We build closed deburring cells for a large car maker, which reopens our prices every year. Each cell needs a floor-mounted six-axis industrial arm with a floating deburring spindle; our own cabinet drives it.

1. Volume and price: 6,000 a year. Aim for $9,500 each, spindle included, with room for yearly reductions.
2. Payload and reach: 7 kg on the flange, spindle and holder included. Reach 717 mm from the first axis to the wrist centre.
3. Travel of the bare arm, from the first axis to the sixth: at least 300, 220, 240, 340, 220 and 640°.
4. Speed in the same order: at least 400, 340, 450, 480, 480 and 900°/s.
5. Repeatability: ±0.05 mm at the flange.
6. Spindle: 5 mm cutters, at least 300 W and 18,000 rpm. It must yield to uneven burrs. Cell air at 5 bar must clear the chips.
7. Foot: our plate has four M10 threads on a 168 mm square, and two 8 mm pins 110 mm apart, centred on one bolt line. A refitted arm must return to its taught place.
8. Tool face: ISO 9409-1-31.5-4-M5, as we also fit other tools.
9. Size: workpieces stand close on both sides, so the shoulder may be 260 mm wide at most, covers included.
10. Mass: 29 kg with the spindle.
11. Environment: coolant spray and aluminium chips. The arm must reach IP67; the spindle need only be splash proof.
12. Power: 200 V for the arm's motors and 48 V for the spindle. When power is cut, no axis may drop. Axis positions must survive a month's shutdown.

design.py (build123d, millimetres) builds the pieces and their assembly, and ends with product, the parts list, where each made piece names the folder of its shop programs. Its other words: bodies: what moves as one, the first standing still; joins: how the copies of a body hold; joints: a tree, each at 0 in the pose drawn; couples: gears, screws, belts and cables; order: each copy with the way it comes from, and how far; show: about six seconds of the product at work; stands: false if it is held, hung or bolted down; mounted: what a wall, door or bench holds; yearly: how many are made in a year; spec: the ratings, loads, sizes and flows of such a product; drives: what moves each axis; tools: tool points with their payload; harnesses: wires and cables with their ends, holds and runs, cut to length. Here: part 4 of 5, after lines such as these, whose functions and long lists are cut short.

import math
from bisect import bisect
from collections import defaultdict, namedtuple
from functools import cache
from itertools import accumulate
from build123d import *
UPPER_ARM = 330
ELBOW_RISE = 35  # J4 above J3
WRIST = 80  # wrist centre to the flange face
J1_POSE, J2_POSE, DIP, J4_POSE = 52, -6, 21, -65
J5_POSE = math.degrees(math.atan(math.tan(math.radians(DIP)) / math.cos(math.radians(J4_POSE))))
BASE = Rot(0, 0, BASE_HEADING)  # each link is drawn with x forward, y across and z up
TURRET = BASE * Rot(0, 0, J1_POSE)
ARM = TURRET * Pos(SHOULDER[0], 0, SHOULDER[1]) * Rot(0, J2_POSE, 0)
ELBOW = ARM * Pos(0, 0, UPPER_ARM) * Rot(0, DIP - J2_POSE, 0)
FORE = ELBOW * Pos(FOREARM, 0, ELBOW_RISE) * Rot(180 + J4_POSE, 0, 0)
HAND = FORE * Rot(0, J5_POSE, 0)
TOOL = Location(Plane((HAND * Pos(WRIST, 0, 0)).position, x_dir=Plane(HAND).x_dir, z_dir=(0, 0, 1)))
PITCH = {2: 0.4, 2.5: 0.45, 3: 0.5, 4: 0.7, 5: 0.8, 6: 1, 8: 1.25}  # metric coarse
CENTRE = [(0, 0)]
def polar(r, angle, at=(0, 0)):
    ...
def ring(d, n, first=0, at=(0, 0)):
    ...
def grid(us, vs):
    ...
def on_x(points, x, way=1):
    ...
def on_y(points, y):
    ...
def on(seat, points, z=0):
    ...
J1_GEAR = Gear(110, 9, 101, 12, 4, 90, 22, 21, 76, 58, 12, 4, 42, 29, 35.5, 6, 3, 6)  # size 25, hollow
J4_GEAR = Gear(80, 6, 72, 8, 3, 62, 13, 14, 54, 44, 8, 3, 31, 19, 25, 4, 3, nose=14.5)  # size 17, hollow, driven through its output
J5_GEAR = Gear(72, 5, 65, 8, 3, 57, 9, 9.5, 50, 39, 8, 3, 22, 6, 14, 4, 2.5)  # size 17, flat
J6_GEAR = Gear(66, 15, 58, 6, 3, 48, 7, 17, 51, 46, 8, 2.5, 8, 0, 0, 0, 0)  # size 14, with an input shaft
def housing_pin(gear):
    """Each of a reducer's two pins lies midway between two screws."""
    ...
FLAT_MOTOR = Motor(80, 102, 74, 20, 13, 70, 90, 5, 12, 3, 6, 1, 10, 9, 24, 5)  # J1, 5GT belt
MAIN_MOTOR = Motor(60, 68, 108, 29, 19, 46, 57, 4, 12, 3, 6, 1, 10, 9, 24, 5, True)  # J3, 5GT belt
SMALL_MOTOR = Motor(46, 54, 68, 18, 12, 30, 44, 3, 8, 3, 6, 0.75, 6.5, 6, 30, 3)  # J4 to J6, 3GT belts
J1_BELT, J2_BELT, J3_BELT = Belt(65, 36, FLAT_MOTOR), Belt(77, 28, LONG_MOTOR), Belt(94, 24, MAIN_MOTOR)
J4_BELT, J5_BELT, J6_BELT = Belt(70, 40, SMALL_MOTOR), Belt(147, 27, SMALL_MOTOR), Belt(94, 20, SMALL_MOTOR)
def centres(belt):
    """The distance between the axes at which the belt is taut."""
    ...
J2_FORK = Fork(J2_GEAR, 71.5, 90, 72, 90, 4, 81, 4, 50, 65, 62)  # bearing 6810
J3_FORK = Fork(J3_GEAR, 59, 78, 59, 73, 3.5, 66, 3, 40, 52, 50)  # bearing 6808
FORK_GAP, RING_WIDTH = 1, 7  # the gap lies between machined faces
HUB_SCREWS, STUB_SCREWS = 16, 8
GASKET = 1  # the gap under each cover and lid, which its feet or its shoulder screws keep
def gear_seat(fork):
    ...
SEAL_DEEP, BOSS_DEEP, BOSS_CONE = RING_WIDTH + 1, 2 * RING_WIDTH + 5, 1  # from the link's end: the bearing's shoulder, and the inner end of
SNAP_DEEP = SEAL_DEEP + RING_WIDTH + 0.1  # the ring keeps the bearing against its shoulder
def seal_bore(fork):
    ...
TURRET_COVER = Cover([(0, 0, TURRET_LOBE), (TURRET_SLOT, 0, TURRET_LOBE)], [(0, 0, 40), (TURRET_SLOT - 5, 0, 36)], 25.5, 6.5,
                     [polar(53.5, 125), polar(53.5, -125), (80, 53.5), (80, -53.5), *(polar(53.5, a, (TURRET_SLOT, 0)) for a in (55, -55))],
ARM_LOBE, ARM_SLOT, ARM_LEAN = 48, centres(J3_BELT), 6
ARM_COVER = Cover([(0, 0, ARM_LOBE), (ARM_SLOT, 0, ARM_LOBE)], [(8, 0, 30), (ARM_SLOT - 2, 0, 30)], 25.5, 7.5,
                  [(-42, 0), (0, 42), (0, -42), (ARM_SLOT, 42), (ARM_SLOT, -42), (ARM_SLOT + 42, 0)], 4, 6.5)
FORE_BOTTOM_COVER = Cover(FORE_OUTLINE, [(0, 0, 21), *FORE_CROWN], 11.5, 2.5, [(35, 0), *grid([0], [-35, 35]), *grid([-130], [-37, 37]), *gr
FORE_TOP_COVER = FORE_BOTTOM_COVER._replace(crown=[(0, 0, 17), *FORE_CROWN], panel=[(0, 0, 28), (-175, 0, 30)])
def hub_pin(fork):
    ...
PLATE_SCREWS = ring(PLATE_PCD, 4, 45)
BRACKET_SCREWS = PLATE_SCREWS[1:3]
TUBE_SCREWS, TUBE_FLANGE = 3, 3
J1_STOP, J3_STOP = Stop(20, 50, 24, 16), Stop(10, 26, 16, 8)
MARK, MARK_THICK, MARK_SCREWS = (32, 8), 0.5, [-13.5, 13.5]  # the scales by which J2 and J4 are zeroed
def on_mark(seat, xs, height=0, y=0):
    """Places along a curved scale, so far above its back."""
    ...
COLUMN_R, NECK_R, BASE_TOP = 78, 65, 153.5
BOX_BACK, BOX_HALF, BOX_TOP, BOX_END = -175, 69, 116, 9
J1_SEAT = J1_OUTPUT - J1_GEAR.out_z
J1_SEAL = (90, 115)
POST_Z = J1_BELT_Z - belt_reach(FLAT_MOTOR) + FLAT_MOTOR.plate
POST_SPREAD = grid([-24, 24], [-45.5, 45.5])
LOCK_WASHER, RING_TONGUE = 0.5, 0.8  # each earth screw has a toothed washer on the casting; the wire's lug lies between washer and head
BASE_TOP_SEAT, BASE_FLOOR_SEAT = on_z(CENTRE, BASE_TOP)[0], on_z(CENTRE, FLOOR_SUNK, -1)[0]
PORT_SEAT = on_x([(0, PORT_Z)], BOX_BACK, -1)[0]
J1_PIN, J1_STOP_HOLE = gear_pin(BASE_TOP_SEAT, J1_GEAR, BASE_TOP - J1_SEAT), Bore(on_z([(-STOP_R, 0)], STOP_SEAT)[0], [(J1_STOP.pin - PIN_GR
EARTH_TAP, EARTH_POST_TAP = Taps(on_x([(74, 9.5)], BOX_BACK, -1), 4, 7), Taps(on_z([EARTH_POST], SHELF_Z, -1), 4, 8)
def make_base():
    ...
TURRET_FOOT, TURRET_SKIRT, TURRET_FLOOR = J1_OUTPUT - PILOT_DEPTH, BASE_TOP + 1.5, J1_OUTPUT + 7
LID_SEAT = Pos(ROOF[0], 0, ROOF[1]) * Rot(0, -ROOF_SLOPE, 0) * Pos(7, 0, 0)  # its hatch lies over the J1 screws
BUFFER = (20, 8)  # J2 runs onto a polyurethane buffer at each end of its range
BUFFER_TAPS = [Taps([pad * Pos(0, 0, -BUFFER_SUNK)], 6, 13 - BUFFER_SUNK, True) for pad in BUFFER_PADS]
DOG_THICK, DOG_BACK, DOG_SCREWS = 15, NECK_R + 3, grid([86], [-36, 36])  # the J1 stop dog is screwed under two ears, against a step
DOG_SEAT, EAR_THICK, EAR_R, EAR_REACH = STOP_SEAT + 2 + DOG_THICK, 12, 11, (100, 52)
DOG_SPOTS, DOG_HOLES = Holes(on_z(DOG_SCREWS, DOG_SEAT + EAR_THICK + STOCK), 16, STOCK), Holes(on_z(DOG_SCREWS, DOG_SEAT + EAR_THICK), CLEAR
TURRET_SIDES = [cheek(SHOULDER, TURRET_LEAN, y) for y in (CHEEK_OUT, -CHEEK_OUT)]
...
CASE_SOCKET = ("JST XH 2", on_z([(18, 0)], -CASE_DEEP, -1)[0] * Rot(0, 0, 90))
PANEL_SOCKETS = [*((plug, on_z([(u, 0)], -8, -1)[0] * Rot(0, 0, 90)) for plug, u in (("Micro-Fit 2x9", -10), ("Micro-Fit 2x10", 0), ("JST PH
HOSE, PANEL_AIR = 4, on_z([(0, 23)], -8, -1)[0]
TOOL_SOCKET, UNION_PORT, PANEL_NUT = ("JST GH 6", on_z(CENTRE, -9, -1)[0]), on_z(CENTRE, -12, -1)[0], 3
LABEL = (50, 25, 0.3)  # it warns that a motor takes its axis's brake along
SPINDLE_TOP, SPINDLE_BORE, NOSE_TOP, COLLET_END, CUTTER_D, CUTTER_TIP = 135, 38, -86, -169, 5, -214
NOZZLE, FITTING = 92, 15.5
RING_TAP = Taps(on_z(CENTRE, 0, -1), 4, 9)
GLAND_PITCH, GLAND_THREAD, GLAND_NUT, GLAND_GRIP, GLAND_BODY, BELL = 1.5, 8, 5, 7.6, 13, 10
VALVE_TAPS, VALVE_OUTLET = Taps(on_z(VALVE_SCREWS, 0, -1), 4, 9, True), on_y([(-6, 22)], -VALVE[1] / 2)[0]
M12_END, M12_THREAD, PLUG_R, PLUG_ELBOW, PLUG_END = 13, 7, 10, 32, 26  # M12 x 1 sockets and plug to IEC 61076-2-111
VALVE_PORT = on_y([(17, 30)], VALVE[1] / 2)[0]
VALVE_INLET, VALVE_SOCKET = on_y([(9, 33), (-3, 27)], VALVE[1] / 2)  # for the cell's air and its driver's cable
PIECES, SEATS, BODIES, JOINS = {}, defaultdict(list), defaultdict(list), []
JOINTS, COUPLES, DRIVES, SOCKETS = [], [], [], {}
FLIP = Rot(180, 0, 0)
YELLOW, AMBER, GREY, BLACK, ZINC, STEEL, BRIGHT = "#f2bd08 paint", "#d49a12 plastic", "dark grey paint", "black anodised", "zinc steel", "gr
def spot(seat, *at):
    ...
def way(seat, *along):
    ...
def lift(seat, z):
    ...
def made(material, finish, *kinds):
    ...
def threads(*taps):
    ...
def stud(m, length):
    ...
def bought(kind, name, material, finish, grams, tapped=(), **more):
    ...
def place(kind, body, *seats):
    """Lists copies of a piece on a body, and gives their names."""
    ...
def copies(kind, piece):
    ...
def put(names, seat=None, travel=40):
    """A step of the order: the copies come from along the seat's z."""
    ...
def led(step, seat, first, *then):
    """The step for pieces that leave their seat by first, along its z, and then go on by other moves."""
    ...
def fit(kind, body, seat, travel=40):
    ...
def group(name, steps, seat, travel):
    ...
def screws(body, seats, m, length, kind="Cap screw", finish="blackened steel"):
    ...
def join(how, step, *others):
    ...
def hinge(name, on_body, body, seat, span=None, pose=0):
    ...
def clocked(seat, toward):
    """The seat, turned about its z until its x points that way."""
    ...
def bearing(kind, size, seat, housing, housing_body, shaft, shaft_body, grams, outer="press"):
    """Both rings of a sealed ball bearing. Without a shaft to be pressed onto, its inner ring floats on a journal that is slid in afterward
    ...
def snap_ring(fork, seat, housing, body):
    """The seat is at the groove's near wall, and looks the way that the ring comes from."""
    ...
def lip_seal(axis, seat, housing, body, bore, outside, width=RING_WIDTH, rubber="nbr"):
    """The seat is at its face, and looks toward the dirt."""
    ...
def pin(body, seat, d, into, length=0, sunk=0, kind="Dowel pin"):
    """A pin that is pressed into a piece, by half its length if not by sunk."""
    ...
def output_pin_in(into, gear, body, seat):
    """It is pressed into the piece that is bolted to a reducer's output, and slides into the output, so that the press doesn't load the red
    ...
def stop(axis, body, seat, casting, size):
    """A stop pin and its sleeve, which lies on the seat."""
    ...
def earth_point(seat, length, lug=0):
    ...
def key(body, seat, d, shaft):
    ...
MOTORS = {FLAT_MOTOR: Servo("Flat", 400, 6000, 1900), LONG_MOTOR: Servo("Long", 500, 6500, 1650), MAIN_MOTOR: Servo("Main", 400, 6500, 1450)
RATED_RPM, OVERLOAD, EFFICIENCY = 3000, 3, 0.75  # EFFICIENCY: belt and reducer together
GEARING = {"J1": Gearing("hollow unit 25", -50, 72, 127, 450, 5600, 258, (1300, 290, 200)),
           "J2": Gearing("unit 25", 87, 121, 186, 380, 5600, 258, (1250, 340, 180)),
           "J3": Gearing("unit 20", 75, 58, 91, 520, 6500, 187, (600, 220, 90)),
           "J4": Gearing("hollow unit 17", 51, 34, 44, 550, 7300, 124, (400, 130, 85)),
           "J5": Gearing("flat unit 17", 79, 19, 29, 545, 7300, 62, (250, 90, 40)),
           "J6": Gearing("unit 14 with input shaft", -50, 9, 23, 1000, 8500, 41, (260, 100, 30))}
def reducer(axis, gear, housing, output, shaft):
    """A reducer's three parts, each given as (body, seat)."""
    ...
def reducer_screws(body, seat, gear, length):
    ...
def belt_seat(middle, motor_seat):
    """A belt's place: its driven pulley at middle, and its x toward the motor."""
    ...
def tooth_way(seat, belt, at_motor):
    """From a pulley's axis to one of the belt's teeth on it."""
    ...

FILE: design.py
# Each motor's plate is aluminium, with heat-conducting paste on both faces, so that the link is its heat sink. At its rated torque a wrist motor runs about 20 K above its link.
def motor_unit(axis, body, belt, band, plate, plate_seat, clock):
    """The steps that put a motor on its plate, with its pulley; and its hinge and drive."""
    motor, seat, rotor = belt.motor, plate_seat * Rot(0, 0, clock), f"{axis} rotor"
    (size, watts, rpm, grams), gearing = MOTORS[motor], GEARING[axis]
    torque = watts / (RATED_RPM * math.pi / 30)
    geared_up = torque * belt.driven / motor.teeth * abs(gearing.ratio) * EFFICIENCY
    name = f"AC servo motor 200 V {watts} W {torque:.2f} N m, {rpm} rpm at most, {motor.flats} mm flange, keyed shaft, with 24 V holding brake and absolute encoder"
    turning = clocked(seat, tooth_way(band, belt, True))
    parts = [*place(bought(f"{size} motor stator", name, "steel", "black paint", 0.55 * grams, threads(motor_taps(motor))), body, seat),
             *place(bought(f"{size} motor rotor", name, "steel", STEEL, 0.2 * grams), rotor, turning),
             *place(bought(f"{size} motor brake", name, "steel", "grey steel", 0.2 * grams), body, seat),
             *place(bought(f"{size} motor encoder", name, "PBT", "#b8231c plastic", 0.05 * grams), body, seat)]
    (m, length), tap = pulley_set_screw(motor)
    pulley = place(bought(f"{'Small' if motor is SMALL_MOTOR else 'Main'} motor pulley", f"timing pulley {motor.pitch}GT, {motor.teeth} teeth, {motor.belt} mm belt, bore {motor.shaft} with keyway",
                          "aluminium", BRIGHT, motor.teeth * motor.pitch * motor.belt // 30, threads(tap)), rotor, turning)
    SOCKETS[axis] = [(holder, plug, seat * at) for holder, (plug, at) in zip(parts[3:] * 2 if motor.rear_plugs else parts[2:], motor_sockets(motor))]
    hinge(rotor, body, rotor, seat)
    DRIVES.append({"joint": axis, "by": parts[:2], "rated": round(min(geared_up, gearing.average), 1), "peak": round(min(OVERLOAD * geared_up, gearing.peak), 1),
                   "speed": gearing.speed, "brake": True, **({"with": "J5"} if axis == "J6" else {})})
    return pulley[0], [put(parts), key(rotor, turning * motor_key(motor), motor.shaft, parts[1]), fit(plate, body, plate_seat, 80), put(pulley, seat),
                       screws(rotor, [lift(turning * tap.seats[0], -SHAFT_FLAT)], m, length, "Set screw"),
                       screws(body, on(seat, ring(motor.pcd, 4, 45), motor.plate), motor.m, {3: 8, 4: 10, 5: 12}[motor.m])]


def belt_on(axis, body, belt, band, motor_pulley, driven, shaft):
    pitch, width = belt.motor.pitch, belt.motor.belt
    kind = bought(f"{axis} belt", f"timing belt {pitch}GT, {pitch} mm pitch, {width} wide, endless, {belt.teeth * pitch} long, {belt.teeth} teeth", "rubber", "black rubber",
                  round(belt.teeth * pitch ** 2 * width / 1350, 1), flexible=True)
    names = place(kind, body, band)
    COUPLES.append({"follows": f"{axis} rotor", "drive": shaft, "between": [motor_pulley, driven], "belt": names[0]})
    return {"put": names, "in_place": "wound"}  # it is slipped over both pulleys, then the motor's plate is drawn back in its slots and screwed tight


def pulley_on(axis, drive, seat):
    holes = pulley_holes(drive)
    length = 10 if holes.depth < 6 else 12
    return [fit(f"{axis} pulley", f"{axis} input", seat, 60), screws(f"{axis} input", [seat * at for at in holes.seats], drive.gear.in_m, length)]


def geared(axis, on_body, seat, parts):
    """The reducer's input turns with the axis; parts: the input, and what the next link is bolted to."""
    hinge(f"{axis} input", on_body, f"{axis} input", seat)
    COUPLES.append({"follows": f"{axis} input", "drive": axis, "ratio": GEARING[axis].ratio, "between": parts, "unit": True})


def closed(kind, gasket, body, seat, cover):
    """A side cover on its gasket."""
    return [fit(gasket, body, lift(seat, (GASKET - GASKET_SHEET) / 2)), fit(kind, body, lift(seat, GASKET), 60),
            screws(body, on(seat, cover.screws, GASKET + cover.seat), cover.m, 12 if cover.m == 4 else 8, "Cover screw", YELLOW)]


def lidded(kind, body, seat, lid, steps=()):
    top, shoulder = lift(seat, GASKET), lid.t + GASKET
    names = place(kind, body, top)
    screw = bought(f"Shoulder screw M3x{shoulder:g}", f"low-head shoulder screw M3 x {LID_THREAD}, shoulder {LID_SCREW} x {shoulder:g}, hexagon socket", "steel", ZINC, 0.9,
                   [{"male": True, "d": 3, "pitch": PITCH[3], "from": [0, 0, -shoulder], "to": [0, 0, -shoulder - LID_THREAD]}])
    return [fit(f"{kind} gasket", body, lift(seat, (GASKET - GASKET_SHEET) / 2)), *(group(kind.lower(), [put(names), *steps], top, 60) if steps else [put(names, top, 30)]),
            put(place(screw, body, *on(top, lid.screws, lid.t)), top, 13)]


made("aluminium A356", GREY, "Base")
made("aluminium A356", YELLOW, "Turret", "Upper arm", "Elbow housing", "Forearm", "Wrist body")
made("aluminium A380", YELLOW, "Turret cover", "Upper arm cover", "Forearm top cover", "Forearm bottom cover")
made("aluminium 7075-T6", BRIGHT, "J2 drive hub", "J3 drive hub", *(f"J{k} pulley" for k in range(1, 6)))
made("steel C45", STEEL, "J2 hollow stub", "J3 hollow stub", "Wrist sleeve", "J1 seal ring", "Mitre shaft")
made("steel C45", "bright steel", "J5 pilot bush")
made("steel C45", "nickel", "Tool flange")
made("aluminium 6061-T6", BLACK, "Tool adapter", "Spindle holder", "Spindle clamp", "Clamp cap")
made("acetal (POM)", "white plastic", "J1 cable tube", "J4 cable tube", "J2 stub liner", "J3 stub liner", "J4 cable cup")
made("aluminium 6061-T6", BRIGHT, "J1 motor plate", "Main motor plate", "Wrist motor plate", "J4 motor plate")
made("steel DC01", ZINC, "Cable bracket", "Elbow cable bracket", "Tie bridge", "Connector plate")
made("steel DC01", YELLOW, "Turret lid")
made("aluminium 5052-H32", YELLOW, "Elbow lid")
made("aluminium 5052-H32", BRIGHT, "Base shelf", "Floor plate", "Flat zero mark", "Curved zero mark", "Index mark")
made("structural steel S355", "#4b4e4f paint", "Dress bracket")
made("structural steel S355", ZINC, "J1 stop dog")
made("mild steel S235", "black paint", "Lead bar")
made("aluminium 5052-H32", "black paint", "Cable stay", "Lead guard")
made("foam", "black rubber", *(f"{kind} gasket" for kind in ("Connector plate", "Floor plate", "Turret lid", "Elbow lid", "Turret cover", "Upper arm cover", "Forearm cover")))
made("FR4", "green", "Backup board")


def held_output(axis, drive, bodies, seat, output_seat, motor_seat, about):
    """A reducer whose output is held while its housing carries the next link: its parts, the place of its belt, and of its pulley."""
    face = lift(output_seat, input_face(drive.gear)[0])
    band = belt_seat(lift(face, drive.reach), motor_seat)
    turning = clocked(face, tooth_way(band, drive.belt, False))
    parts = reducer(axis, drive.gear, (bodies[1], seat), (bodies[0], output_seat), (f"{axis} input", clocked(seat, Plane(turning).x_dir)))
    geared(axis, bodies[0], about, [parts[2], parts[0]])
    return parts, band, turning


def base_and_turret():
    seat, output_seat, floor = lift(BASE, J1_SEAT), lift(TURRET, J1_SEAT), TURRET * TURRET_FLOOR_SEAT
    plate, end = BASE * Pos(-centres(J1_BELT), 0, POST_Z - FLAT_MOTOR.plate), lift(seat, input_face(J1_GEAR)[0]) * FLIP
    hinge("J1", "base", "turret", seat, (-170, 170), J1_POSE)
    steps = [put(place("Base", "base", BASE)), pin("base", BASE * J1_PIN.seats[0], J1_GEAR.m, "Base-1")]
    band = belt_seat(lift(end, J1_DRIVE.reach), plate)
    turning = clocked(end, tooth_way(band, J1_BELT, False))
    parts = reducer("J1", J1_GEAR, ("base", seat), ("turret", output_seat), ("J1 input", clocked(seat, Plane(turning).x_dir)))
    geared("J1", "base", seat, [parts[2], parts[1]])
    gear = [put(parts), *pulley_on("J1", J1_DRIVE, turning)]
    pulley, motor = motor_unit("J1", "base", J1_BELT, band, "J1 motor plate", plate, 180)
    bought("J2 buffer", f"stop buffer {BUFFER[0]} x {BUFFER[1]} with M6 stud, polyurethane 90 Shore A", "TPU", AMBER, 8, stud(6, 8))
    turret = [put(place("Turret", "turret", TURRET)), join("press", put(place("J1 seal ring", "turret", lift(TURRET, TURRET_FOOT)), TURRET * FLIP, 20), "Turret-1"),
              output_pin_in("Turret-1", J1_GEAR, "turret", output_seat), *(fit("J2 buffer", "turret", TURRET * tap.seats[0], 20) for tap in BUFFER_TAPS),
              put(place("J1 stop dog", "turret", lift(TURRET, DOG_SEAT - DOG_THICK)), TURRET * FLIP), screws("turret", [TURRET * at for at in DOG_HOLES.seats], 8, 25)]
    return [*steps, *group("J1 reducer", gear, seat, 70), reducer_screws("base", seat, J1_GEAR, 16), lip_seal("J1", lift(BASE, BASE_TOP - 0.5), "Base-1", "base", *J1_SEAL),
            *stop("J1", "base", BASE * J1_STOP_HOLE.seat, "Base-1", J1_STOP),
            *earth_point(BASE * EARTH_TAP.seats[0], 6), *earth_point(BASE * EARTH_POST_TAP.seats[0], 8, RING_TONGUE),
            *group("J1 motor", motor, plate * FLIP, 130), screws("base", on(plate * FLIP, POST_SPREAD), 4, 10), belt_on("J1", "base", J1_BELT, band, pulley, "J1 pulley-1", "J1 input"),
            *group("turret", turret, TURRET, 40), screws("turret", on(floor, ring(J1_GEAR.out_pcd, J1_GEAR.out_n)), 4, 14),
            fit("J1 cable tube", "turret", floor, J1_TUBE.length + 90), screws("turret", [floor * at for at in tube_holes(J1_TUBE).seats], J1_TUBE.m, 10),
            *lidded("Turret lid", "turret", TURRET * LID_SEAT, TURRET_LID)]


def forked_axis(axis, fork, drive, outer, inner, sides, plate):
    """Shoulder or elbow. outer and inner: (body, frame, casting). Gives the steps for the inner link's bearing and for its reducer, and those once it lies between the cheeks."""
    (body, frame, cheeks), (link, link_frame, casting) = outer, inner
    gear, seat, drive_side, cable_side = fork.gear, link_frame * on_y(CENTRE, gear_seat(fork))[0], *(frame * side for side in sides)
    about, mouth = link_frame * Rot(90 if axis == "J3" else -90, 0, 0), link_frame * seal_bore(fork).seat
    output_seat = lift(drive_side, gear_seat(fork) - fork.seat)
    parts, band, turning = held_output(axis, drive, (body, link), seat, output_seat, frame * plate, about)
    pulley, motor = motor_unit(axis, body, drive.belt, band, "Main motor plate", frame * plate, MOTOR_CLOCK)
    rings = bearing(f"68{fork.tube // 5:02}", (fork.tube, fork.housing, RING_WIDTH), lift(mouth, -SEAL_DEEP) * FLIP, casting, link, None, body, fork.tube)
    sealed = [{**rings, "travel": 2 * fork.end}, snap_ring(fork, lift(mouth, -SNAP_DEEP) * FLIP, casting, link), lip_seal(axis, lift(mouth, -0.5), casting, link, fork.tube, fork.seal)]
    before = [pin(link, seat * Pos(*housing_pin(gear)), gear.m, casting), put(parts, seat, 60), reducer_screws(link, seat, gear, 16 if gear.m == 4 else 14)]
    hub = [put(place(f"{axis} drive hub", body, drive_side)), output_pin_in(f"{axis} drive hub-1", gear, body, output_seat)]
    after = [pin(body, drive_side * Pos(*hub_pin(fork)), fork.m, cheeks),
             *group(f"{axis} hub", hub, drive_side, 40), screws(body, [drive_side * at for at in hub_holes(fork).seats], gear.out_m, 12),
             screws(body, [drive_side * at for at in flange_holes(fork, HUB_SCREWS).seats], fork.m, 10),
             fit(f"{axis} hollow stub", body, cable_side, 50), screws(body, [cable_side * at for at in flange_holes(fork, STUB_SCREWS).seats], fork.m, 10),
             fit(f"{axis} stub liner", body, lift(cable_side, fork.thick), 55), screws(body, [lift(cable_side * at, TUBE_FLANGE) for at in jacking_taps(fork).seats], fork.m, 6, "Button screw", ZINC), *pulley_on(axis, drive, turning),
             *group(f"{axis} motor", motor, frame * plate, 130), screws(body, on(frame * plate, PLATE_SCREWS, MAIN_MOTOR.plate), 3, 8),
             belt_on(axis, body, drive.belt, band, pulley, f"{axis} pulley-1", f"{axis} input")]
    return sealed, before, after


def upper_arm():
    hinge("J2", "turret", "upper arm", ARM * Rot(-90, 0, 0), (-100, 145), J2_POSE)
    first = put(place("Upper arm", "upper arm", ARM))
    sealed, before, after = forked_axis("J2", J2_FORK, J2_DRIVE, ("turret", TURRET, "Turret-1"), ("upper arm", ARM, "Upper arm-1"), TURRET_SIDES, J2_MOTOR_SEAT)
    plugs = [screws("upper arm", [ARM * WAIST_SEAT], 4, 8, "Cover screw", YELLOW), screws("upper arm", [ARM * lift(CHEEK_PLUG_TAP.seats[0], 6 - CHEEK_PLUG_TAP.depth)], 6, 6, "Plug", YELLOW)]
    j3_stop = stop("J3", "upper arm", ARM * on_y([J3_STOP_AT], ARM_CHEEK_IN)[0] * FLIP, "Upper arm-1", J3_STOP)
    return [*group("upper arm", [first, *sealed, *before, *plugs, *j3_stop], ARM, 140), *after]


J4_PLATE, J4_BRACKET = ELBOW * J4_PLATE_SEAT, ELBOW * J4_BRACKET_SEAT

def elbow():
    about, seat = ELBOW * ELBOW_FRONT_SEAT, FORE * FORE_BACK_SEAT
    output_seat = ELBOW * lift(J4_WALL_SEAT, J4_WALL - J4_SEAT)
    hinge("J3", "upper arm", "elbow", ELBOW * Rot(90, 0, 0), (-70, 205), J2_POSE - DIP)
    hinge("J4", "elbow", "forearm", about, (-190, 190), J4_POSE)
    first = put(place("Elbow housing", "elbow", ELBOW))
    parts, band, turning = held_output("J4", J4_DRIVE, ("elbow", "forearm"), seat, output_seat, J4_PLATE, about)
    forearm = [put(place("Forearm", "forearm", FORE)), put(place("J4 cable tube", "forearm", lift(seat, -J4_GEAR.depth - 0.1) * FLIP), seat), pin("forearm", FORE * J4_PIN.seats[0], J4_GEAR.m, "Forearm-1"),
               put(parts, seat, 70), reducer_screws("forearm", seat, J4_GEAR, 12)]
    pulley, motor = motor_unit("J4", "elbow", J4_BELT, band, "J4 motor plate", J4_PLATE, 0)
    roll = [output_pin_in("Elbow housing-1", J4_GEAR, "elbow", output_seat), *group("forearm", forearm, about, 60),
            screws("elbow", [ELBOW * at for at in J4_HOLES.seats], J4_GEAR.out_m, 14), *pulley_on("J4", J4_DRIVE, turning),
            led(fit("Elbow cable bracket", "elbow", J4_BRACKET), J4_BRACKET, 22, way(ELBOW, 0, 8, 0), way(J4_BRACKET, 0, 0, 110)),
            screws("elbow", [lift(ELBOW * at, THICK) for at in J4_BRACKET_TAPS.seats], 3, 6),
            *group("J4 motor", motor, J4_PLATE * FLIP, 130), screws("elbow", [lift(ELBOW * at, SMALL_MOTOR.plate) for at in J4_PAD_TAPS.seats], 4, 12),
            belt_on("J4", "elbow", J4_BELT, band, pulley, "J4 pulley-1", "J4 input"),
            fit("J4 cable cup", "elbow", ELBOW * CUP_SEAT, 130), screws("elbow", [lift(ELBOW * at, CUP_LEG + CUP_FLOOR) for at in CUP_TAPS.seats], 3, 25)]
    sealed, before, after = forked_axis("J3", J3_FORK, J3_DRIVE, ("upper arm", ARM, "Upper arm-1"), ("elbow", ELBOW, "Elbow housing-1"),
                                        [lift(side, -J3_SUNK_HUB) for side in ARM_SIDES], J3_MOTOR_SEAT)
    return [*group("elbow", [first, *sealed, *roll, *before], ELBOW * Rot(0, 90 - sum(J3_FINS) / 2, 0), 150), *after]  # from the front, with a fin on each side of the cheek's boss


FLANGE = TOOL * FLANGE_SEAT
J6_POSE = (-Plane(HAND).z_dir).get_signed_angle(Plane(FLANGE).x_dir, Plane(TOOL).x_dir)  # the dowel is at the top with the wrist at zero
BRIDGE_SEAT = FORE * on_y([(J5_MOTOR_X, 0)], FORE_TOP - BRIDGE_SUNK)[0]


def wrist():
    j5_output, low, pivot, nose = FORE * on_y(CENTRE, J5_SEAT)[0], HAND * on_y(CENTRE, J5_SEAT)[0], HAND * Rot(-90, 0, 0), HAND * NOSE_SEAT
    j5_plate, j6_plate = FORE * on_y([(J5_MOTOR_X, 0)], FORE_BOTTOM + RIB_SUNK)[0], FORE * on_y([(J6_MOTOR_X, 0)], FORE_TOP - RIB_SUNK)[0]
    hinge("J5", "forearm", "wrist", pivot, (-125, 125), J5_POSE)
    hinge("J6", "wrist", "flange", nose, (-360, 360), J6_POSE)
    hinge("mitre shaft", "wrist", "mitre shaft", pivot)
    j5_parts, j5_band, j5_turning = held_output("J5", J5_DRIVE, ("forearm", "wrist"), low, j5_output, j5_plate, pivot)
    j6_band = belt_seat(lift(pivot, J6_BELT_Y), j6_plate)
    shaft = clocked(pivot, tooth_way(j6_band, J6_BELT, False))  # gear and pulley have the same number of teeth
    mesh = Plane(HAND).x_dir.get_signed_angle(Plane(shaft).x_dir, Plane(pivot).z_dir)
    driven = clocked(lift(nose, -NOSE), Plane(HAND).y_dir) * Rot(0, 0, 180 / MITRE_TEETH - mesh)
    j6_output = lift(FLANGE, NOSE - WRIST) * Rot(0, 0, 180 / J6_GEAR.out_n)
    j6_parts = reducer("J6", J6_GEAR, ("wrist", nose), ("flange", j6_output), ("J6 input", lift(driven, NOSE)))
    geared("J6", "wrist", nose, [j6_parts[2], j6_parts[1]])
    bought("Mitre gear", "mitre gear, module 1, 20 teeth, bore 6 with keyway, hardened and ground, matched for 0.02 of backlash", "alloy steel", "blackened steel", 17, threads(MITRE_TAP))
    bought("Mitre shim", f"shim ring {MITRE_BORE} x 10 x {MITRE_SHIM}, steel", "steel", "bright steel", 0.1)
    bought("Face seal", "axial lip seal 72 x 81 x 4.5, nbr", "rubber", "black rubber", 4)
    bought("Pull dowel", "pull dowel {} x {}, m6, with inner thread M3, DIN 7979 D".format(*PULL_DOWEL), "steel", STEEL, 1.2, threads(PULL_TAP))
    COUPLES.append({"follows": "mitre shaft", "drive": "J6 input", "ratio": -1, "between": ["Mitre gear-2", "Mitre gear-1"]})

    def gear_on(body, seat, on_shaft):
        return [put(place("Mitre shim", body, lift(seat, MITRE_BACK - MITRE_SHIM)), seat * FLIP, 25), key(body, seat * key_seat(MITRE_BORE, MITRE_KEY), MITRE_BORE, on_shaft),
                put(place("Mitre gear", body, seat), seat * FLIP, 25), screws(body, [lift(seat * MITRE_TAP.seats[0], -SHAFT_FLAT)], 3, 5, "Set screw")]

    last = [put(j6_parts), {**bearing("608", NOSE_BEARING, lift(driven, NOSE_BEARING_X), "Wrist body-1", "wrist", j6_parts[2], "J6 input", 12, "glue"), "from": way(nose * FLIP)}, *gear_on("J6 input", driven, j6_parts[2])]
    flange = [put(place("Tool flange", "flange", FLANGE)), output_pin_in("Tool flange-1", J6_GEAR, "flange", j6_output)]
    hand = [put(place("Wrist body", "wrist", HAND)), pin("wrist", HAND * J5_PIN.seats[0], J5_GEAR.m, "Wrist body-1"), put(j5_parts, low), reducer_screws("wrist", low, J5_GEAR, 10),
            join("glue", fit("Face seal", "wrist", HAND * WRIST_LOW_SEAT), "Wrist body-1"), pin("wrist", HAND * J6_PIN.seats[0], J6_GEAR.m, "Wrist body-1"),
            *group("J6 reducer", last, nose, 60), reducer_screws("wrist", nose, J6_GEAR, 14), *group("tool flange", flange, FLANGE, 40),
            screws("flange", [FLANGE * lift(at, -FLANGE_POCKETS.depth) for at in FLANGE_POCKETS.seats], 2.5, 8), *(screws("wrist", [HAND * lift(at, -0.3)], 6, 6, "Plug", YELLOW) for at in GREASE_TAPS.seats)]
    down, cheek_axis, recess = way(pivot * FLIP), FORE * Rot(-90, 0, 0), FORE * lift(FORE_BOTTOM_SEAT, -J5_RECESS)
    sleeve = [put(place("Wrist sleeve", "wrist", pivot)), bearing("688", SHAFT_BEARING, lift(pivot, SLEEVE_TOP - SHAFT_BEARING[2]), "Wrist sleeve-1", "wrist", "Mitre shaft-1", "mitre shaft", 4),
              fit("Mitre shaft", "mitre shaft", shaft, 50),  # a tube backs the inner ring through the sleeve, so the seal goes in afterwards
              {**lip_seal("Mitre", lift(pivot, MITRE_SEAL_Z + MITRE_SEAL[2]), "Wrist sleeve-1", "wrist", *MITRE_SEAL, "fkm"), "from": down},
              {**bearing("688", SHAFT_BEARING, lift(pivot, MITRE_BACK), "Wrist sleeve-1", "wrist", "Mitre shaft-1", "mitre shaft", 4), "from": down},
              *gear_on("mitre shaft", shaft, "Mitre shaft-1")]
    *gathered, slid_in = group("wrist", hand, nose, 130)
    # The wrist comes in lifted, so that the face seal's lip clears its pad. Bush and sleeve centre it before any screw is tightened.
    steps = [{**lip_seal("J5", lift(cheek_axis, SEAL_BOSS + 0.5) * FLIP, "Forearm-1", "forearm", *J5_SEAL), "from": way(pivot)},
             bearing("6708", WRIST_BEARING, lift(cheek_axis, FORE_GAP), "Forearm-1", "forearm", None, "wrist", 24),
             *gathered, led(slid_in, pivot, 0.7, way(nose, 0, 0, 130)), fit("Pull dowel", "forearm", FORE * J5_OUTPUT_PIN.seats[0], 16), fit("J5 pilot bush", "forearm", recess),
             *group("wrist sleeve", sleeve, pivot, 60), screws("wrist", [lift(pivot * at, -SLEEVE_POCKETS.depth) for at in SLEEVE_POCKETS.seats], 3, 10),
             screws("forearm", [recess * at for at in BUSH_HOLES.seats], J5_GEAR.out_m, 14), *pulley_on("J5", J5_DRIVE, j5_turning)]
    ears = grid([0], [-RIB_SCREW, RIB_SCREW])
    for axis, belt, band, plate, clock, driven_pulley_name, driven_shaft in (("J5", J5_BELT, j5_band, j5_plate, 0, "J5 pulley-1", "J5 input"),
                                                                            ("J6", J6_BELT, j6_band, j6_plate, 180, "Mitre shaft-1", "mitre shaft")):
        pulley, motor = motor_unit(axis, "forearm", belt, band, "Wrist motor plate", plate, clock)
        steps += [*group(f"{axis} motor", motor, plate, 90), screws("forearm", on(plate, ears, SMALL_MOTOR.plate), 4, 10), belt_on(axis, "forearm", belt, band, pulley, driven_pulley_name, driven_shaft)]
    return steps


BRACKETS = [("turret", TURRET * TURRET_BRACKET_SEAT), ("upper arm", ARM * ARM_BRACKET_SEAT)]
SHELF, PANEL = BASE * SHELF_SEAT, lift(BASE * PORT_SEAT, GASKET + PORT_LID.t)
CASE_SEAT, SOCKET_SEAT = PANEL * Pos(CASE_AT, 0, 0), PANEL * Pos(SOCKET_AT, 0, 0)
OUTLETS = dict(zip(("Tool socket", "Air union", "Vent"), on(ELBOW * ELBOW_BACK_SEAT, (TOOL_SOCKET_AT, AIR_UNION_AT, VENT_AT), GASKET + ELBOW_LID.t)))


def cable_holders():
    steps = [step for body, seat in BRACKETS for step in (fit("Cable bracket", body, seat, 60), screws(body, on(seat, BRACKET_SCREWS, THIN), 3, 6))]
    steps += [fit("Tie bridge", "forearm", BRIDGE_SEAT), screws("forearm", on(BRIDGE_SEAT, grid([0], [-RIB_SCREW, RIB_SCREW]), THIN), 4, 8)]
    PIECES["Clinch standoff"] = {"bought": f"STANDOFF M3x{BOARD_RISE}"}  # pressed in until the sheet flows into its groove
    shelf = [put(place("Base shelf", "base", SHELF)), join("press", put(place("Clinch standoff", "base", *on(SHELF, BOARD_POSTS)), SHELF * FLIP, 12), *["Base shelf-1"] * len(BOARD_POSTS)),
             fit("Backup board", "base", SHELF * Pos(*BOARD_AT, BOARD_RISE)), screws("base", on(SHELF, BOARD_POSTS, BOARD_RISE + 1.6), 3, 6, "Button screw", ZINC)]
    return [*steps, *group("shelf", shelf, SHELF, 80), screws("base", on(SHELF, SHELF_SCREWS, THICK), 4, 8)]


def covers():
    case = "battery case for 4 size C cells in series, 6 V, panel mount, IP67, with its own seals and lid"
    bought("Battery case", case, "ABS", "black plastic", 55, threads(CASE_TAPS, CASE_LID_TAP))
    bought("Battery lid", case, "ABS", "black plastic", 14)
    bought("Cell", "alkaline cell, size C (LR14), 1.5 V", "steel", "nickel", 67)
    bought("Cable socket", "bulkhead socket for the robot cable, 72 contacts, 400 V 5 A, one for earth and one for air, IP67, with its own flange seal", "aluminium", "grey paint", 140, threads(SOCKET_TAPS))
    behind = [lift(seat * Pos(u, v, 0) * FLIP, PORT_LID.t) for seat, places in ((CASE_SEAT, CASE_SCREWS), (SOCKET_SEAT, SOCKET_SCREWS)) for u, v in places]
    panel = [fit("Battery case", "base", CASE_SEAT), fit("Cable socket", "base", SOCKET_SEAT), screws("base", behind, 3, 8)]
    fine = {"d": PANEL_THREAD, "pitch": 1, "from": [0, 0, 0]}
    bought("Tool socket", "M12 panel socket, 6 poles, 30 V 1 A, IP67, with its own seal and cap", "brass", "nickel", 14, [{**fine, "male": True, "to": [0, 0, -9]}])
    bought("Air union", f"push-in bulkhead union for {HOSE} mm hose, M12 x 1, with its own seal and blanking plug", "brass", "nickel", 11, [{**fine, "male": True, "to": [0, 0, -12]}])
    bought("Vent", "pressure vent M12 x 1, ePTFE membrane, oil repellent, IP68, with its own seal", "PA6", "black plastic", 2, [{**fine, "male": True, "to": [0, 0, -7]}])
    bought("Panel nut", "panel nut M12 x 1", "brass", "nickel", 2, [{**fine, "male": False, "to": [0, 0, PANEL_NUT]}])
    outlets = [step for kind, seat in OUTLETS.items() for step in (fit(kind, "elbow", seat, 20), fit("Panel nut", "elbow", lift(seat * FLIP, ELBOW_LID.t), 15))]
    cells = [lift(CASE_SEAT, CASE_TOP) * Pos(u, v, 0) * (FLIP if u * v > 0 else Pos(0, 0, -CELL[1])) for u, v in CELL_PLACES]
    steps = [*lidded("Connector plate", "base", BASE * PORT_SEAT, PORT_LID, panel), put(place("Cell", "base", *cells), CASE_SEAT, 60), fit("Battery lid", "base", CASE_SEAT),
             screws("base", [lift(CASE_SEAT, CASE_TOP + 4)], 4, 12), *lidded("Floor plate", "base", BASE * BASE_FLOOR_SEAT, FLOOR_LID),
             *lidded("Elbow lid", "elbow", ELBOW * ELBOW_BACK_SEAT, ELBOW_LID, outlets)]
    for kind, body, frame, sides, cover in (("Turret cover", "turret", TURRET, TURRET_SIDES, TURRET_COVER), ("Upper arm cover", "upper arm", ARM, ARM_SIDES, ARM_COVER)):
        steps += [step for side in sides for step in closed(kind, f"{kind} gasket", body, frame * side, cover)]
    steps += closed("Forearm top cover", "Forearm cover gasket", "forearm", FORE * FORE_TOP_SEAT, FORE_TOP_COVER)
    steps += closed("Forearm bottom cover", "Forearm cover gasket", "forearm", FORE * FORE_BOTTOM_SEAT, FORE_BOTTOM_COVER)
    steps[-1] = led(steps[-1], FORE * FORE_BOTTOM_SEAT, 25, way(FORE, 0, 0, 150))
    bought("Motor label", "self-adhesive aluminium label {} x {} x {}, printed: The brake leaves with the motor. Rest arm and spindle on a stand or hang them in a sling before loosening a motor plate".format(*LABEL),
           "aluminium", "#e8641b paint", 1)
    for body, piece, seat, at, high in (("turret", "Turret cover-1", TURRET * TURRET_SIDES[0], (85, 0), TURRET_COVER.height),
                                        ("upper arm", "Upper arm cover-1", ARM * ARM_SIDES[0], (ARM_SLOT - 30, 0), ARM_COVER.height),
                                        ("elbow", "Elbow lid-1", ELBOW * ELBOW_BACK_SEAT, (0, -15), ELBOW_LID.t),
                                        ("forearm", "Forearm bottom cover-1", FORE * FORE_BOTTOM_SEAT, (J5_MOTOR_X + 28, 0), FORE_BOTTOM_COVER.height)):
        steps.append(join("glue", fit("Motor label", body, seat * Pos(*at, GASKET + high), 10), piece))
    return steps


def zero_marks():
    """Each mark is placed from its own link's frame, so that a pair meets with its axis at zero."""
    steps, flat = [], FORE * MARK_SEAT * Rot(0, 0, -90)
    for body, seat in (("turret", TURRET * TURRET_MARK), ("upper arm", ARM * ARM_MARK)):
        steps += [fit("Curved zero mark", body, seat, 20), *(screws(body, [at], 2, 4, "Plated screw", ZINC) for at in on_mark(seat, MARK_SCREWS, MARK_THICK))]
    steps += [fit("Flat zero mark", "forearm", flat), screws("forearm", on(flat, grid(MARK_SCREWS, [0]), MARK_THICK), 2, 4, "Plated screw", ZINC)]
    j3, j5, j6 = Rot(90, 0, 0) * Rot(0, 0, 205), Rot(-90, 0, 0) * Rot(0, 0, 70), clocked(HAND * NOSE_SEAT, -Plane(HAND).z_dir)
    # body, piece, a frame with z on the axis and x toward the mark; the mark's place along z, the radius there, and the surface's slope
    pairs = [(("base", "Base-1", BASE * Rot(0, 0, 135), 151, 65.1, -1.3), ("turret", "Turret-1", TURRET * Rot(0, 0, 135), 157.5, 64.55, 3.7)),
             (("elbow", "Elbow housing-1", ELBOW * j3, 56.5, 49.6, -1.2), ("upper arm", "Upper arm-1", lift(ARM, UPPER_ARM) * j3, 63, 45.75, 8.5)),
             (("wrist", "Wrist body-1", HAND * j5, 25.5, 37.63, -1.6), ("forearm", "Forearm-1", FORE * j5, 31.5, 38.13, 14)),
             (("wrist", "J6 reducer housing-1", j6, 12.5, J6_GEAR.od / 2, 0), ("flange", "Tool flange-1", FLANGE, FLANGE_BACK + FLANGE_DISC / 2, J6_GEAR.od / 2 - 1, 0))]
    for pair in pairs:
        for turn, (body, piece, frame, z, r, slope) in zip((180, 0), pair):
            seat = frame * on_x([(0, z)], r)[0] * Rot(slope, 0, 0) * Rot(0, 0, turn)
            steps.append(join("glue", fit("Index mark", body, lift(seat, 0.03 - INDEX_MARK.r), 2), piece))
    return steps


SPINDLE = TOOL * Pos(SPINDLE_X, 0, 0)
STAY_SEAT = TOOL * on_y(CENTRE, HOLDER_Y[0])[0]
GLAND_SEAT = TOOL * on_y([(BAR_X, HOLDER_Z[1] - BAR_DROP)], BAR_BEND + 2 * BAR_THICK)[0]
RING_SEAT = ELBOW * Pos(*RING_AT, DRESS_Z) * Rot(0, 0, RING_TURN) * FLIP
VALVE_SEAT = ELBOW * Pos(*VALVE_AT, DRESS_Z + 2 * DRESS_THICK - DRESS_DROP)


GUARD = lift(ELBOW, DRESS_Z) * GUARD_SEAT

def tool():
    name = "floating deburring spindle motor, brushless 48 V 350 W 20,000 rpm, with collet and 5 mm cutter"
    parts = [place(bought(kind, name, material, finish, grams), body, SPINDLE)[0] for kind, material, finish, grams, body in (
        ("Float unit", "aluminium", BLACK, 1050, "flange"), ("Spindle boot", "rubber", "black rubber", 45, "flange"), ("Spindle motor", "steel", "stainless steel", 620, "flange"),
        ("Spindle nose", "steel", "#45443c paint", 170, "flange"), ("Spindle shaft", "steel", "grey steel", 260, "spindle"), ("Cutter", "tool steel", "grey steel", 10, "spindle"))]
    hinge("spindle", "flange", "spindle", SPINDLE * FLIP)  # the float unit lets it yield a few degrees to the work, and is drawn rigid
    DRIVES.append({"joint": "spindle", "by": [parts[2], parts[4]], "rated": 0.17, "peak": 0.34, "speed": 120000})
    JOINS.extend([[parts[0], "Spindle clamp-1", "clamp"], [parts[0], "Clamp cap-1", "clamp"]])
    bought("Air nozzle", "copper blow nozzle 6 x 92, M8", "copper", "copper", 18, stud(8, 8))
    bought("Air fitting", f"push-in fitting, straight, M5, for {HOSE} mm hose", "brass", "nickel", 5, stud(5, 4))
    bought("Valve box", "solenoid air valve 24 V 2 W in a junction box with M12 sockets and push-in ports", "ABS", "#b9b2a2 plastic", 120,
           [*threads(VALVE_TAPS), {"male": True, "d": 12, "pitch": 1, "from": spot(VALVE_OUTLET, 0, 0, 3), "to": spot(VALVE_OUTLET, 0, 0, M12_END)}])
    bought("Spindle plug", "M12 power plug, angled, field wireable, 4 poles, 12 A", "PA6", "grey plastic", 30,
           [{"male": False, "d": 12, "pitch": 1, "from": [0, 0, M12_END - M12_THREAD], "to": [0, 0, M12_END]}])
    bought("Guide ring", f"cable guide ring {2 * (RING_R - RING_WIRE)} x {2 * RING_WIRE}, tapped M4", "PA6", "black plastic", 23, threads(RING_TAP))
    gland = f"cable gland M{GLAND} x {GLAND_PITCH} with bell mouth and locknut, cable 5 to 9 mm, nylon"
    bought("Lead gland", gland, "PA6", "black plastic", 4, [{"male": True, "d": GLAND, "pitch": GLAND_PITCH, "from": [0, 0, 0], "to": [0, 0, -GLAND_THREAD]}])
    bought("Gland bell", gland, "PA6", "black plastic", 7)
    bought("Gland nut", gland, "PA6", "black plastic", 1.5, [{"male": False, "d": GLAND, "pitch": GLAND_PITCH, "from": [0, 0, 0], "to": [0, 0, GLAND_NUT]}])
    bought("Hank tie", "cable tie 4.8 x 300", "PA6", "black plastic", 2, flexible=True)
    bought("Spacer", f"spacer sleeve 12 x 4.5 x {DRESS_Z - DRESS_PAD}, aluminium", "aluminium", BRIGHT, 5)
    bought("Dowel", f"parallel pin {DOWEL} h8 x 20, ISO 2338", "steel", STEEL, 3.1)
    forward, top = FLANGE, TOOL
    holder = [put(place("Spindle holder", "flange", TOOL)),
              join("press", put(place("Dowel", "flange", FLANGE * Pos(*DOWEL_AT[0], -7)), FLANGE * FLIP, 20), "Spindle holder-1")]
    return [put(place("Tool adapter", "flange", FLANGE), forward),
            *group("spindle holder", holder, forward, 40), screws("flange", [TOOL * at for at in HOLDER_HOLES.seats], 5, 25),
            fit("Air nozzle", "flange", TOOL * NOZZLE_TAP.seats[0], 20), fit("Air fitting", "flange", TOOL * AIR_TAP.seats[0], 20),
            fit("Spindle clamp", "flange", top), screws("flange", [TOOL * at for at in CLAMP_HOLES.seats], 5, 25, "Plated screw", ZINC),
            fit("Lead bar", "flange", TOOL * BAR_SEAT, 8), screws("flange", on(TOOL * BAR_SEAT, BAR_SCREWS, BAR_THICK), 4, 8),
            put([*place("Lead gland", "flange", GLAND_SEAT), *place("Gland bell", "flange", GLAND_SEAT)], GLAND_SEAT, 15), fit("Gland nut", "flange", lift(GLAND_SEAT * FLIP, BAR_THICK), 8),
            put(parts, forward, 100), put(place("Clamp cap", "flange", TOOL), forward, 60), screws("flange", [TOOL * at for at in CAP_HOLES.seats], 6, 30),
            fit("Cable stay", "flange", STAY_SEAT), screws("flange", on(STAY_SEAT, STAY_SCREWS, STAY_THICK), 5, 12, "Plated screw", ZINC),
            put(place("Spacer", "elbow", *on(ELBOW, DRESS_POSTS, DRESS_PAD)), ELBOW), fit("Dress bracket", "elbow", lift(ELBOW, DRESS_Z)),
            screws("elbow", on(ELBOW, DRESS_POSTS, DRESS_Z + DRESS_THICK), 4, 30, "Plated screw", ZINC),
            screws("elbow", [lift(ELBOW, DRESS_Z) * DRESS_EARTH_TAP.seats[0]], 4, 6, "Button screw", ZINC), fit("Guide ring", "elbow", RING_SEAT), screws("elbow", [lift(RING_SEAT * FLIP, DRESS_THICK)], 4, 12, "Button screw", ZINC),
            fit("Lead guard", "elbow", GUARD), screws("elbow", [lift(seat * FLIP, DRESS_THICK) for seat in on(GUARD, GUARD_SCREWS)], 3, 8),
            fit("Valve box", "elbow", VALVE_SEAT), screws("elbow", on(VALVE_SEAT * FLIP, VALVE_SCREWS, DRESS_THICK), 4, 12, "Button screw", ZINC), fit("Spindle plug", "elbow", VALVE_SEAT * VALVE_OUTLET, 15),
            join("tie", {"put": place("Hank tie", "flange", *(lift(TOOL, z) for z in HANK_TIES)), "in_place": "tied"}, "Cable stay-1", "Cable stay-1")]


ORDER = [*base_and_turret(), *upper_arm(), *elbow(), *wrist(), *cable_holders(), *zero_marks(), *covers(), *tool()]


# ---------------------------------------------------------------- wiring
# The cabinet is left out; its robot cable plugs into the socket on the base. Its stop circuit cuts the amplifier and drops the brakes.
#   Motors    six-axis amplifier, 200 V three-phase: J1 and J3 2.8 A rated, J2 3.4 A, J4 to J6 1 A; U, V, W and earth. It trips on overload, and on the heat that each encoder reports
#   Brakes    the amplifier's brake output, 24 V: J1 to J3 0.3 A, J4 to J6 0.25 A; in each motor's power plug
#   Encoders  the amplifier's 5 V, 0.1 A each, and a screened twisted pair to its feedback inputs; each screen has a contact at both ends, and is earthed in the cabinet
#   Earth     each motor's frame earths its link; a wire bonds the socket's earth contact to a post inside the base, and a screw outside takes the cell's lead
#   Backup    four cells, 6 V, through the backup board, 0.13 mA to each encoder
#   Tool      the controller's 24 V, fused at 1 A, two inputs and two outputs, and one air line, to the elbow lid
# All wires are fine-stranded flex, and the pairs are rated for torsion. At J1 to J3 they lie loose and greased in a coil round the axis, which opens and closes as the joint turns:
# on the base's shelf, and under the two cable covers. Behind J4 they swing in a free loop. They slide on acetal where they pass through the joints.
def tie(copy, seat, at, along):
    return {"tie": copy, "at": spot(seat, *at), "along": way(seat, *along)}


def via(frame, *points):
    return [spot(frame, *point) for point in points]


def sleeved(*run):
    return {"via": list(run), "cover": "sleeve"}


def coil(seat, radii, heights, start, turns):
    """Points along a coil round the seat's z, from one radius and height to the other; it winds clockwise if turns is negative."""
    n = round(8 * abs(turns))
    return via(seat, *((*polar(radii[0] + (radii[1] - radii[0]) * k / n, start + 360 * turns * k / n), heights[0] + (heights[1] - heights[0]) * k / n) for k in range(n + 1)))


def plain(copy, by, seat):
    return {"on": copy, "by": by, "at": spot(seat), "out": way(seat)}


def socket(copy, plug, seat, keyed):
    return {**plain(copy, plug, seat), "row": way(seat, 1, 0, 0), "keyed": keyed}


def hose(start, end):
    return {"kind": f"black PU hose {HOSE}x2.5", "d": HOSE, "from": start, "to": end}


def axis_wires(k):
    """Axis k + 1: six wires to its power plug and four to its encoder."""
    name, source, first, size, amps = f"J{k + 1}", ("arm power", "wrist power")[k // 3], k % 3 * 6, ("AWG22", "AWG24")[k // 3], (2.8, 3.4, 2.8, 1, 1, 1)[k]
    power = [("U", f"{size} red", amps), ("V", f"{size} white", amps), ("W", f"{size} black", amps), ("PE", f"{size} green-yellow", 0), ("brake+", "AWG26 brown", 0.3), ("brake-", "AWG26 blue", 0.3)]
    return [*([f"{name} {net}", f"{source}.{first + n}", f"{name} power.{n}", f"{wire} PTFE flex", load] for n, (net, wire, load) in enumerate(power, 1)),
            *([f"{name} {net}", f"feedback.{5 * k + n}", f"{name} encoder.{n}", f"AWG28 {colour} PTFE flex", 0.1] for n, (net, colour) in enumerate((("5V", "red"), ("0V", "black")), 1)),
            [f"VB{k + 1}", f"backup.{2 * k + 1}", f"{name} encoder.6", "AWG28 orange PTFE flex", 0.001], ["0V", f"backup.{2 * k + 2}", f"{name} encoder.7", "AWG28 blue PTFE flex", 0.001]]


def serial_pair(k):
    cores = [[f"J{k + 1} {net}", str(5 * k + n), str(n), colour, load] for n, (net, colour, load) in enumerate((("SD", "violet", 0.02), ("SDN", "grey", 0.02), ("screen", "bare", 0)), 3)]
    return {"kind": "2xAWG28 screened twisted pair robot cable, ETFE, with drain wire", "d": 2, "from": "feedback", "to": f"J{k + 1} encoder", "cores": cores}


TOOL_WIRES = [("24V", "red", 1), ("0V", "black", 1), ("in 1", "white", 0.01), ("in 2", "grey", 0.01), ("out 1", "yellow", 0.2), ("out 2", "violet", 0.2)]


def arm_harness():
    ends = {name: socket("Cable socket-1", plug, SOCKET_SEAT * seat, "the only one of its size") for name, (plug, seat) in zip(("arm power", "wrist power", "feedback", "tool in"), PANEL_SOCKETS)}
    ends |= {"cells": socket("Battery case-1", CASE_SOCKET[0], CASE_SEAT * CASE_SOCKET[1], "by the length of its branch"),
             "supply": {"board": "Backup board-1", "ref": "J1"}, "backup": {"board": "Backup board-1", "ref": "J2"},
             "tool": socket("Tool socket-1", TOOL_SOCKET[0], OUTLETS["Tool socket"] * TOOL_SOCKET[1], "the only one of its size"),
             "earth": {"on": "Earth screw M4x8-1", "by": "ring M4", "at": spot(BASE * EARTH_POST_TAP.seats[0], 0, 0, LOCK_WASHER), "out": way(BASE, 0, -1, 0), "row": way(BASE * FLIP)},
             "air in": plain("Cable socket-1", "fitting", SOCKET_SEAT * PANEL_AIR), "air out": plain("Air union-1", "fitting", OUTLETS["Air union"] * UNION_PORT)}
    for axis, sockets in SOCKETS.items():
        for name, (copy, plug, seat) in zip(("power", "encoder"), sockets):
            ends[f"{axis} {name}"] = socket(copy, plug, seat, "by the length of its branch")
    (_, turret), (_, arm) = BRACKETS
    holds = {"port": {"at": spot(BASE, BOX_BACK + 34, 38, 42), "along": way(BASE, 1, 1, -0.2)},
             "board": {"at": spot(BASE, -62, 51, 36), "along": way(BASE, 1, 0, 0)},
             "under J1": tie("Base shelf-1", SHELF, (*SHELF_TIE, -5.5), (0, 1, 0)),
             "over J1": tie("Cable bracket-1", turret, (BRACKET_BEND + 2 * THIN + 5.4, 0, -INNER_TIE), (0, 0, 1)),
             "under J2": tie("Cable bracket-1", turret, (OUTER_TIE, 0, THIN + 5.3), (-1, 0, 0)),
             "over J2": tie("Cable bracket-2", arm, (BRACKET_BEND + 2 * THIN + 7.5, 0, -INNER_TIE), (0, 0, 1)),
             "under J3": tie("Cable bracket-2", arm, (OUTER_TIE, 0, THIN + 4.8), (-1, 0, 0)),
             "behind J4": tie("Elbow cable bracket-1", J4_BRACKET, (J4_BRACKET_BEND + THICK - 7, J4_TIE_UP, J4_TIE_BACK), (0, 1, 0)),
             "past J4": tie("Tie bridge-1", BRIDGE_SEAT, (BRIDGE_TIE, 0, THIN + 3.3), (1, 0, 0))}
    shoulder, elbow_side = TURRET * TURRET_SIDES[1], ARM * ARM_SIDES[1]
    j1 = [*coil(BASE * Pos(3, 0, 0), (41, 34), (35, 56), 205, 1.875), *via(BASE, (-25, -5, 59), (-14, -18, 65), (-2, -10, 76)),
          *via(TURRET, (0, 0, 100), (0, 0, 152), (1, -18, 169), (3, -42, 181))]
    j2 = [*via(turret, (-70, -9, 13)), *coil(shoulder, (42, 22), (16, 14), -45, -1.25), *via(shoulder, (-12, 2, 6), (-3, 5, -4)),
          *via(ARM, (0, -75, 0), (0, -45, 3), (-8, -28, 40), (-16, -30, 105)), *via(arm, (24, 0, -48))]
    j3 = [*via(arm, (-110, -10, 13)), *coil(elbow_side, (32, 17), (18, 3), -45, -1.375), *via(elbow_side, (-7, 8, -5)), *via(ELBOW, (0, -62, 0), (0, -42, 2), (0, -33, 18))]
    j4 = [*via(ELBOW, (1, -24, 60), (2, -10, 63)), *coil(ELBOW * on_x([(0, ELBOW_RISE)], 0)[0], (22, 18), (4, 22), 60, -1.125),
          *via(ELBOW, (25, 13, ELBOW_RISE - 10), (31, 3, ELBOW_RISE - 9), (44, 0, ELBOW_RISE), (98, 0, ELBOW_RISE)), *via(FORE, (-220, 15, 0), (-203, 36, 0))]
    runs = [*([name, length, "port"] for name, length in (("arm power", 36), ("wrist power", 33), ("feedback", 35), ("tool in", 60), ("air in", 32), ("cells", 55), ("J1 power", 32), ("J1 encoder", 45))),
            ["port", 90, *via(BASE, (-117, 52, 38)), "board", 66, *via(BASE, (-44, 47, 35), (-34, 33, 35)), "under J1"],
            *(["board", length, *via(BASE, (-50, 48, 22), (-25, 38, 17)), name] for name, length in (("supply", 95), ("backup", 110))),
            ["under J1", 620, *j1, "over J1"],
            sleeved("over J1", 44, "J2 power"), sleeved("over J1", 75, "J2 encoder"),
            sleeved("over J1", 110, *via(turret, (15, 0, -2), (0, 0, 10), (-25, 0, 8)), "under J2"),
            ["under J2", 560, *j2, "over J2"],
            sleeved("over J2", 48, "J3 power"), sleeved("over J2", 79, "J3 encoder"),
            sleeved("over J2", 108, *via(arm, (16, 0, -2), (0, 0, 13), (-25, 0, 12)), "under J3"),
            ["under J3", 525, *j3, "behind J4"],
            sleeved("behind J4", 85, *via(ELBOW, (-6, -22, 62), (-9, -6, 45)), "J4 power"), sleeved("behind J4", 95, *via(ELBOW, (-10, -24, 64), (-21, -6, 45)), "J4 encoder"),
            ["behind J4", 105, *via(ELBOW, (-2, -22, 66), (-8, TOOL_SOCKET_AT[0], 60)), "tool"], ["behind J4", 115, *via(ELBOW, (0, -22, 66), (2, 0, 70), (0, 16, 62), (-6, 4, 52), (-18, -13, 55)), "air out"],
            ["behind J4", 335, *j4, "past J4"],
            ["past J4", 90, *via(FORE, (J5_MOTOR_X + 30, 37, 5), (J5_MOTOR_X + 40, 34, 14), (J5_MOTOR_X + 47, 28, 8)), "J5 encoder"], ["past J4", 56, *via(FORE, (J5_MOTOR_X + 34, 36, -8), (J5_MOTOR_X + 44, 22, -12)), "J5 power"],
            *(["past J4", length, *via(FORE, (J5_MOTOR_X + 33, 34, -10), (J5_MOTOR_X + 37, 16, -19), (J5_MOTOR_X + 37, -2, -19)), name] for name, length in (("J6 power", 95), ("J6 encoder", 105))),
            ["earth", 40, *via(BASE, (BOX_BACK + 25, 36, 29), (BOX_BACK + 22, 29, 35)), "port"]]
    wires = [["PE", "wrist power.19", "earth.1", "AWG18 green-yellow PTFE flex", 0], *(wire for k in range(6) for wire in axis_wires(k)),
             ["CELLS", "cells.1", "supply.1", "AWG26 red PTFE", 0.001], ["0V", "cells.2", "supply.2", "AWG26 black PTFE", 0.001],
             *([f"tool {net}", f"tool in.{n}", f"tool.{n}", f"AWG26 {colour} PTFE flex", load] for n, (net, colour, load) in enumerate(TOOL_WIRES, 1))]
    return {"name": "Arm", "after": "Tie bridge-1", "ends": ends, "holds": holds, "runs": runs, "wires": wires, "cables": [*map(serial_pair, range(6)), hose("air in", "air out")]}


# The spindle's leads run outside the arm. The cell's own driver feeds them through the valve box: 48 V, 6.6 A, three phases and earth; and air at 5 bar.
# Their slack hangs behind the forearm, and slides through the ring as the wrist turns.
SPINDLE_WIRES = [("U", "brown", 6.6), ("V", "black", 6.6), ("W", "grey", 6.6), ("PE", "green-yellow", 0)]
HANK = [(100, 150, 4, 160), (107, 143, 12, 168), (100, 150, 8, 150), (108, 144, 16, 158), (102, 138, 20, 146)]  # each turn: from x to x, from z to z


def hank():
    """Spare lead in upright turns beside the stay, each a little further out."""
    points = []
    for k, (x0, x1, low, high) in enumerate(HANK):
        r, y = (x1 - x0) / 2, HANK_Y - HANK_STEP * k
        points += [(x0, y, 105), *((u, y - HANK_STEP / 4, v) for u, v in (polar(r, a, (x0 + r, high - r)) for a in range(180, -1, -30))), (x1, y - HANK_STEP / 2, 85),
                   *((u, y - HANK_STEP * 3 / 4, v) for u, v in (polar(r, a, (x0 + r, low + r)) for a in range(0, -181, -30)))]
    return [*points, (94, y - 2, 75), (90, HANK_Y - 10, 118)]


def dress_harness():
    plug, valve, air = VALVE_SEAT * VALVE_OUTLET * on_x([(0, PLUG_ELBOW)], PLUG_END)[0], VALVE_SEAT * VALVE_PORT, lift(TOOL * AIR_TAP.seats[0], FITTING)
    ends = {name: plain(copy, by, seat) for name, copy, by, seat in (
        ("box", "Valve box-1", "M12 power 4", plug), ("spindle", "Spindle motor-1", "lead", lift(SPINDLE, SPINDLE_TOP)), ("valve", "Valve box-1", "fitting", valve), ("nozzle", "Air fitting-1", "fitting", air))}
    ends["box"] |= {"drawn": "Spindle plug-1", "fitted_in_place": True}
    x, z, post = DRESS_FRONT - 9, DRESS_Z + DRESS_THICK, sum(STAY_POST[:2]) / 2
    holds = {"tray": tie("Dress bracket-1", ELBOW, (x, DRESS_NEAR + 16, z + 5), (0, 1, 0)),
             "guide": tie("Lead guard-1", GUARD, (GUARD_TOP - GUARD_THICK - 4.5, GUARD_END - 4, GUARD_THICK - GUARD_TIE), (0, -1, 0)),
             "bar": {"by": "Lead gland-1", "at": spot(GLAND_SEAT, 0, 0, 10), "along": way(GLAND_SEAT * FLIP)},
             "stay": tie("Cable stay-1", TOOL, (post, HANK_Y, 70), (0, 0, 1)),
             "stay top": tie("Cable stay-1", TOOL, (post, HANK_Y, STAY_POST[2] - 14), (0, 0, 1))}
    down, up = spot(ELBOW, x - 32, 100, 50), spot(RING_SEAT, -55, 0, 55)
    slack = [down, [*down[:2], 500], [*down[:2], 260], [(down[0] + up[0]) / 2, (down[1] + up[1]) / 2, 215], [*up[:2], 260], [*up[:2], 500], up]
    runs = [sleeved("box", 130, *via(ELBOW, (162, -244, 104), (165, -225, 104), (158, -185, 108)), "tray"),
            ["valve", 34, "tray"], sleeved("tray", 146, "guide"),
            sleeved("guide", 1390, *via(ELBOW, (x + 5, 55, z + 20), (x + 6, 85, z - 8)), *slack, *via(RING_SEAT, *((u, 0, RING_FOOT + RING_R) for u in (-25, 0, 45))), *via(TOOL, (10, 190, 40), (60, 135, 20)), "bar"),
            ["bar", 52, "nozzle"], sleeved("bar", 200, *via(TOOL, (65, 42, 21), (58, 15, 24), (58, -48, 22), (70, HANK_Y - 4, 26), (86, HANK_Y - 2, 44)), "stay") | {"dressed": True},
            {"via": ["stay", 1775, *via(TOOL, *hank()), "stay top"], "cover": "grey sleeve", "dressed": True},
            {"via": ["stay top", 159, *via(TOOL, (92, HANK_Y, 182), (99, HANK_Y + 1, 197), (108, -57, 206), (116, -45, 206), (118, -32, 199), (114, -18, 186), (106, -5, 170)), "spindle"], "cover": "grey sleeve", "dressed": True}]
    wires = [[net, f"box.{n}", f"spindle.{n}", f"0.75 mm2 {colour} flex", amps] for n, (net, colour, amps) in enumerate(SPINDLE_WIRES, 1)]
    return {"name": "Spindle", "after": "Spindle plug-1", "ends": ends, "holds": holds, "runs": runs, "wires": wires, "cables": [hose("valve", "nozzle")]}


# The cell feeds the valve box from an opening high in its back wall: the spindle's phases and earth, 24 V switched for the solenoid, and air. They hang in a loop behind the arm.
CELL_WALL, LOOP_BOTTOM = (177, 350, 940), 160


def supply_harness():
    ends = {"box": plain("Valve box-1", "M12 power 6", lift(VALVE_SEAT * VALVE_SOCKET, M12_END)), "inlet": plain("Valve box-1", "fitting", VALVE_SEAT * VALVE_INLET),
            **{name: {"by": "open", "at": [CELL_WALL[0] + aside, *CELL_WALL[1:]], "out": [0, 0, -1]} for name, aside in (("cell", -4), ("cell air", 4))}}
    x, z, (wall_x, wall_y, wall_z) = DRESS_FRONT - 27, DRESS_Z + DRESS_THICK + 4, CELL_WALL
    holds = {**{name: tie("Dress bracket-1", ELBOW, (x, y, z), (0, 1, 0)) for name, y in zip(("first", "last"), SUPPLY_TIES)}, "wall": {"at": [wall_x, wall_y, wall_z - 40], "along": [0, 0, 1]}}
    down = spot(ELBOW, x - 45, 135, 60)
    loop = [down, [*down[:2], 500], [*down[:2], LOOP_BOTTOM + 60], [(down[0] + wall_x) / 2, (down[1] + wall_y) / 2, LOOP_BOTTOM], [wall_x, wall_y, LOOP_BOTTOM + 60], [wall_x, wall_y, 500]]
    runs = [["box", 35, "first"], ["inlet", 96, "first"], ["first", 55, "last"], sleeved("last", 1770, *via(ELBOW, (x - 5, 40, z + 6), (x - 22, 100, z - 8)), *loop, "wall"), ["wall", 41, "cell"], ["wall", 41, "cell air"]]
    cores = [*SPINDLE_WIRES, ("valve 24V", "red", 0.1), ("valve 0V", "blue", 0.1)]
    wires = [[net, f"cell.{n}", f"box.{n}", f"0.75 mm2 {colour} flex", amps] for n, (net, colour, amps) in enumerate(cores, 1)]
    return {"name": "Supply", "after": "Spindle plug-1", "ends": ends, "holds": holds, "runs": runs, "wires": wires, "cables": [hose("cell air", "inlet")]}


HARNESSES = [arm_harness(), dress_harness(), supply_harness()]

if __name__ == "__main__":
    assembly = Compound(children=[
        *copies("Base", make_base()),  # Base
        *copies("J1 pulley", make_j1_pulley()),  # J1 pulley
        *copies("J1 motor plate", make_j1_motor_plate()),  # J1 motor plate
        *copies("Turret", make_turret()),  # Turret
        *copies("J1 seal ring", make_j1_seal_ring()),  # J1 seal ring
        *copies("J1 stop dog", make_j1_stop_dog()),  # J1 stop dog
        *copies("J1 cable tube", make_j1_cable_tube()),  # J1 cable tube
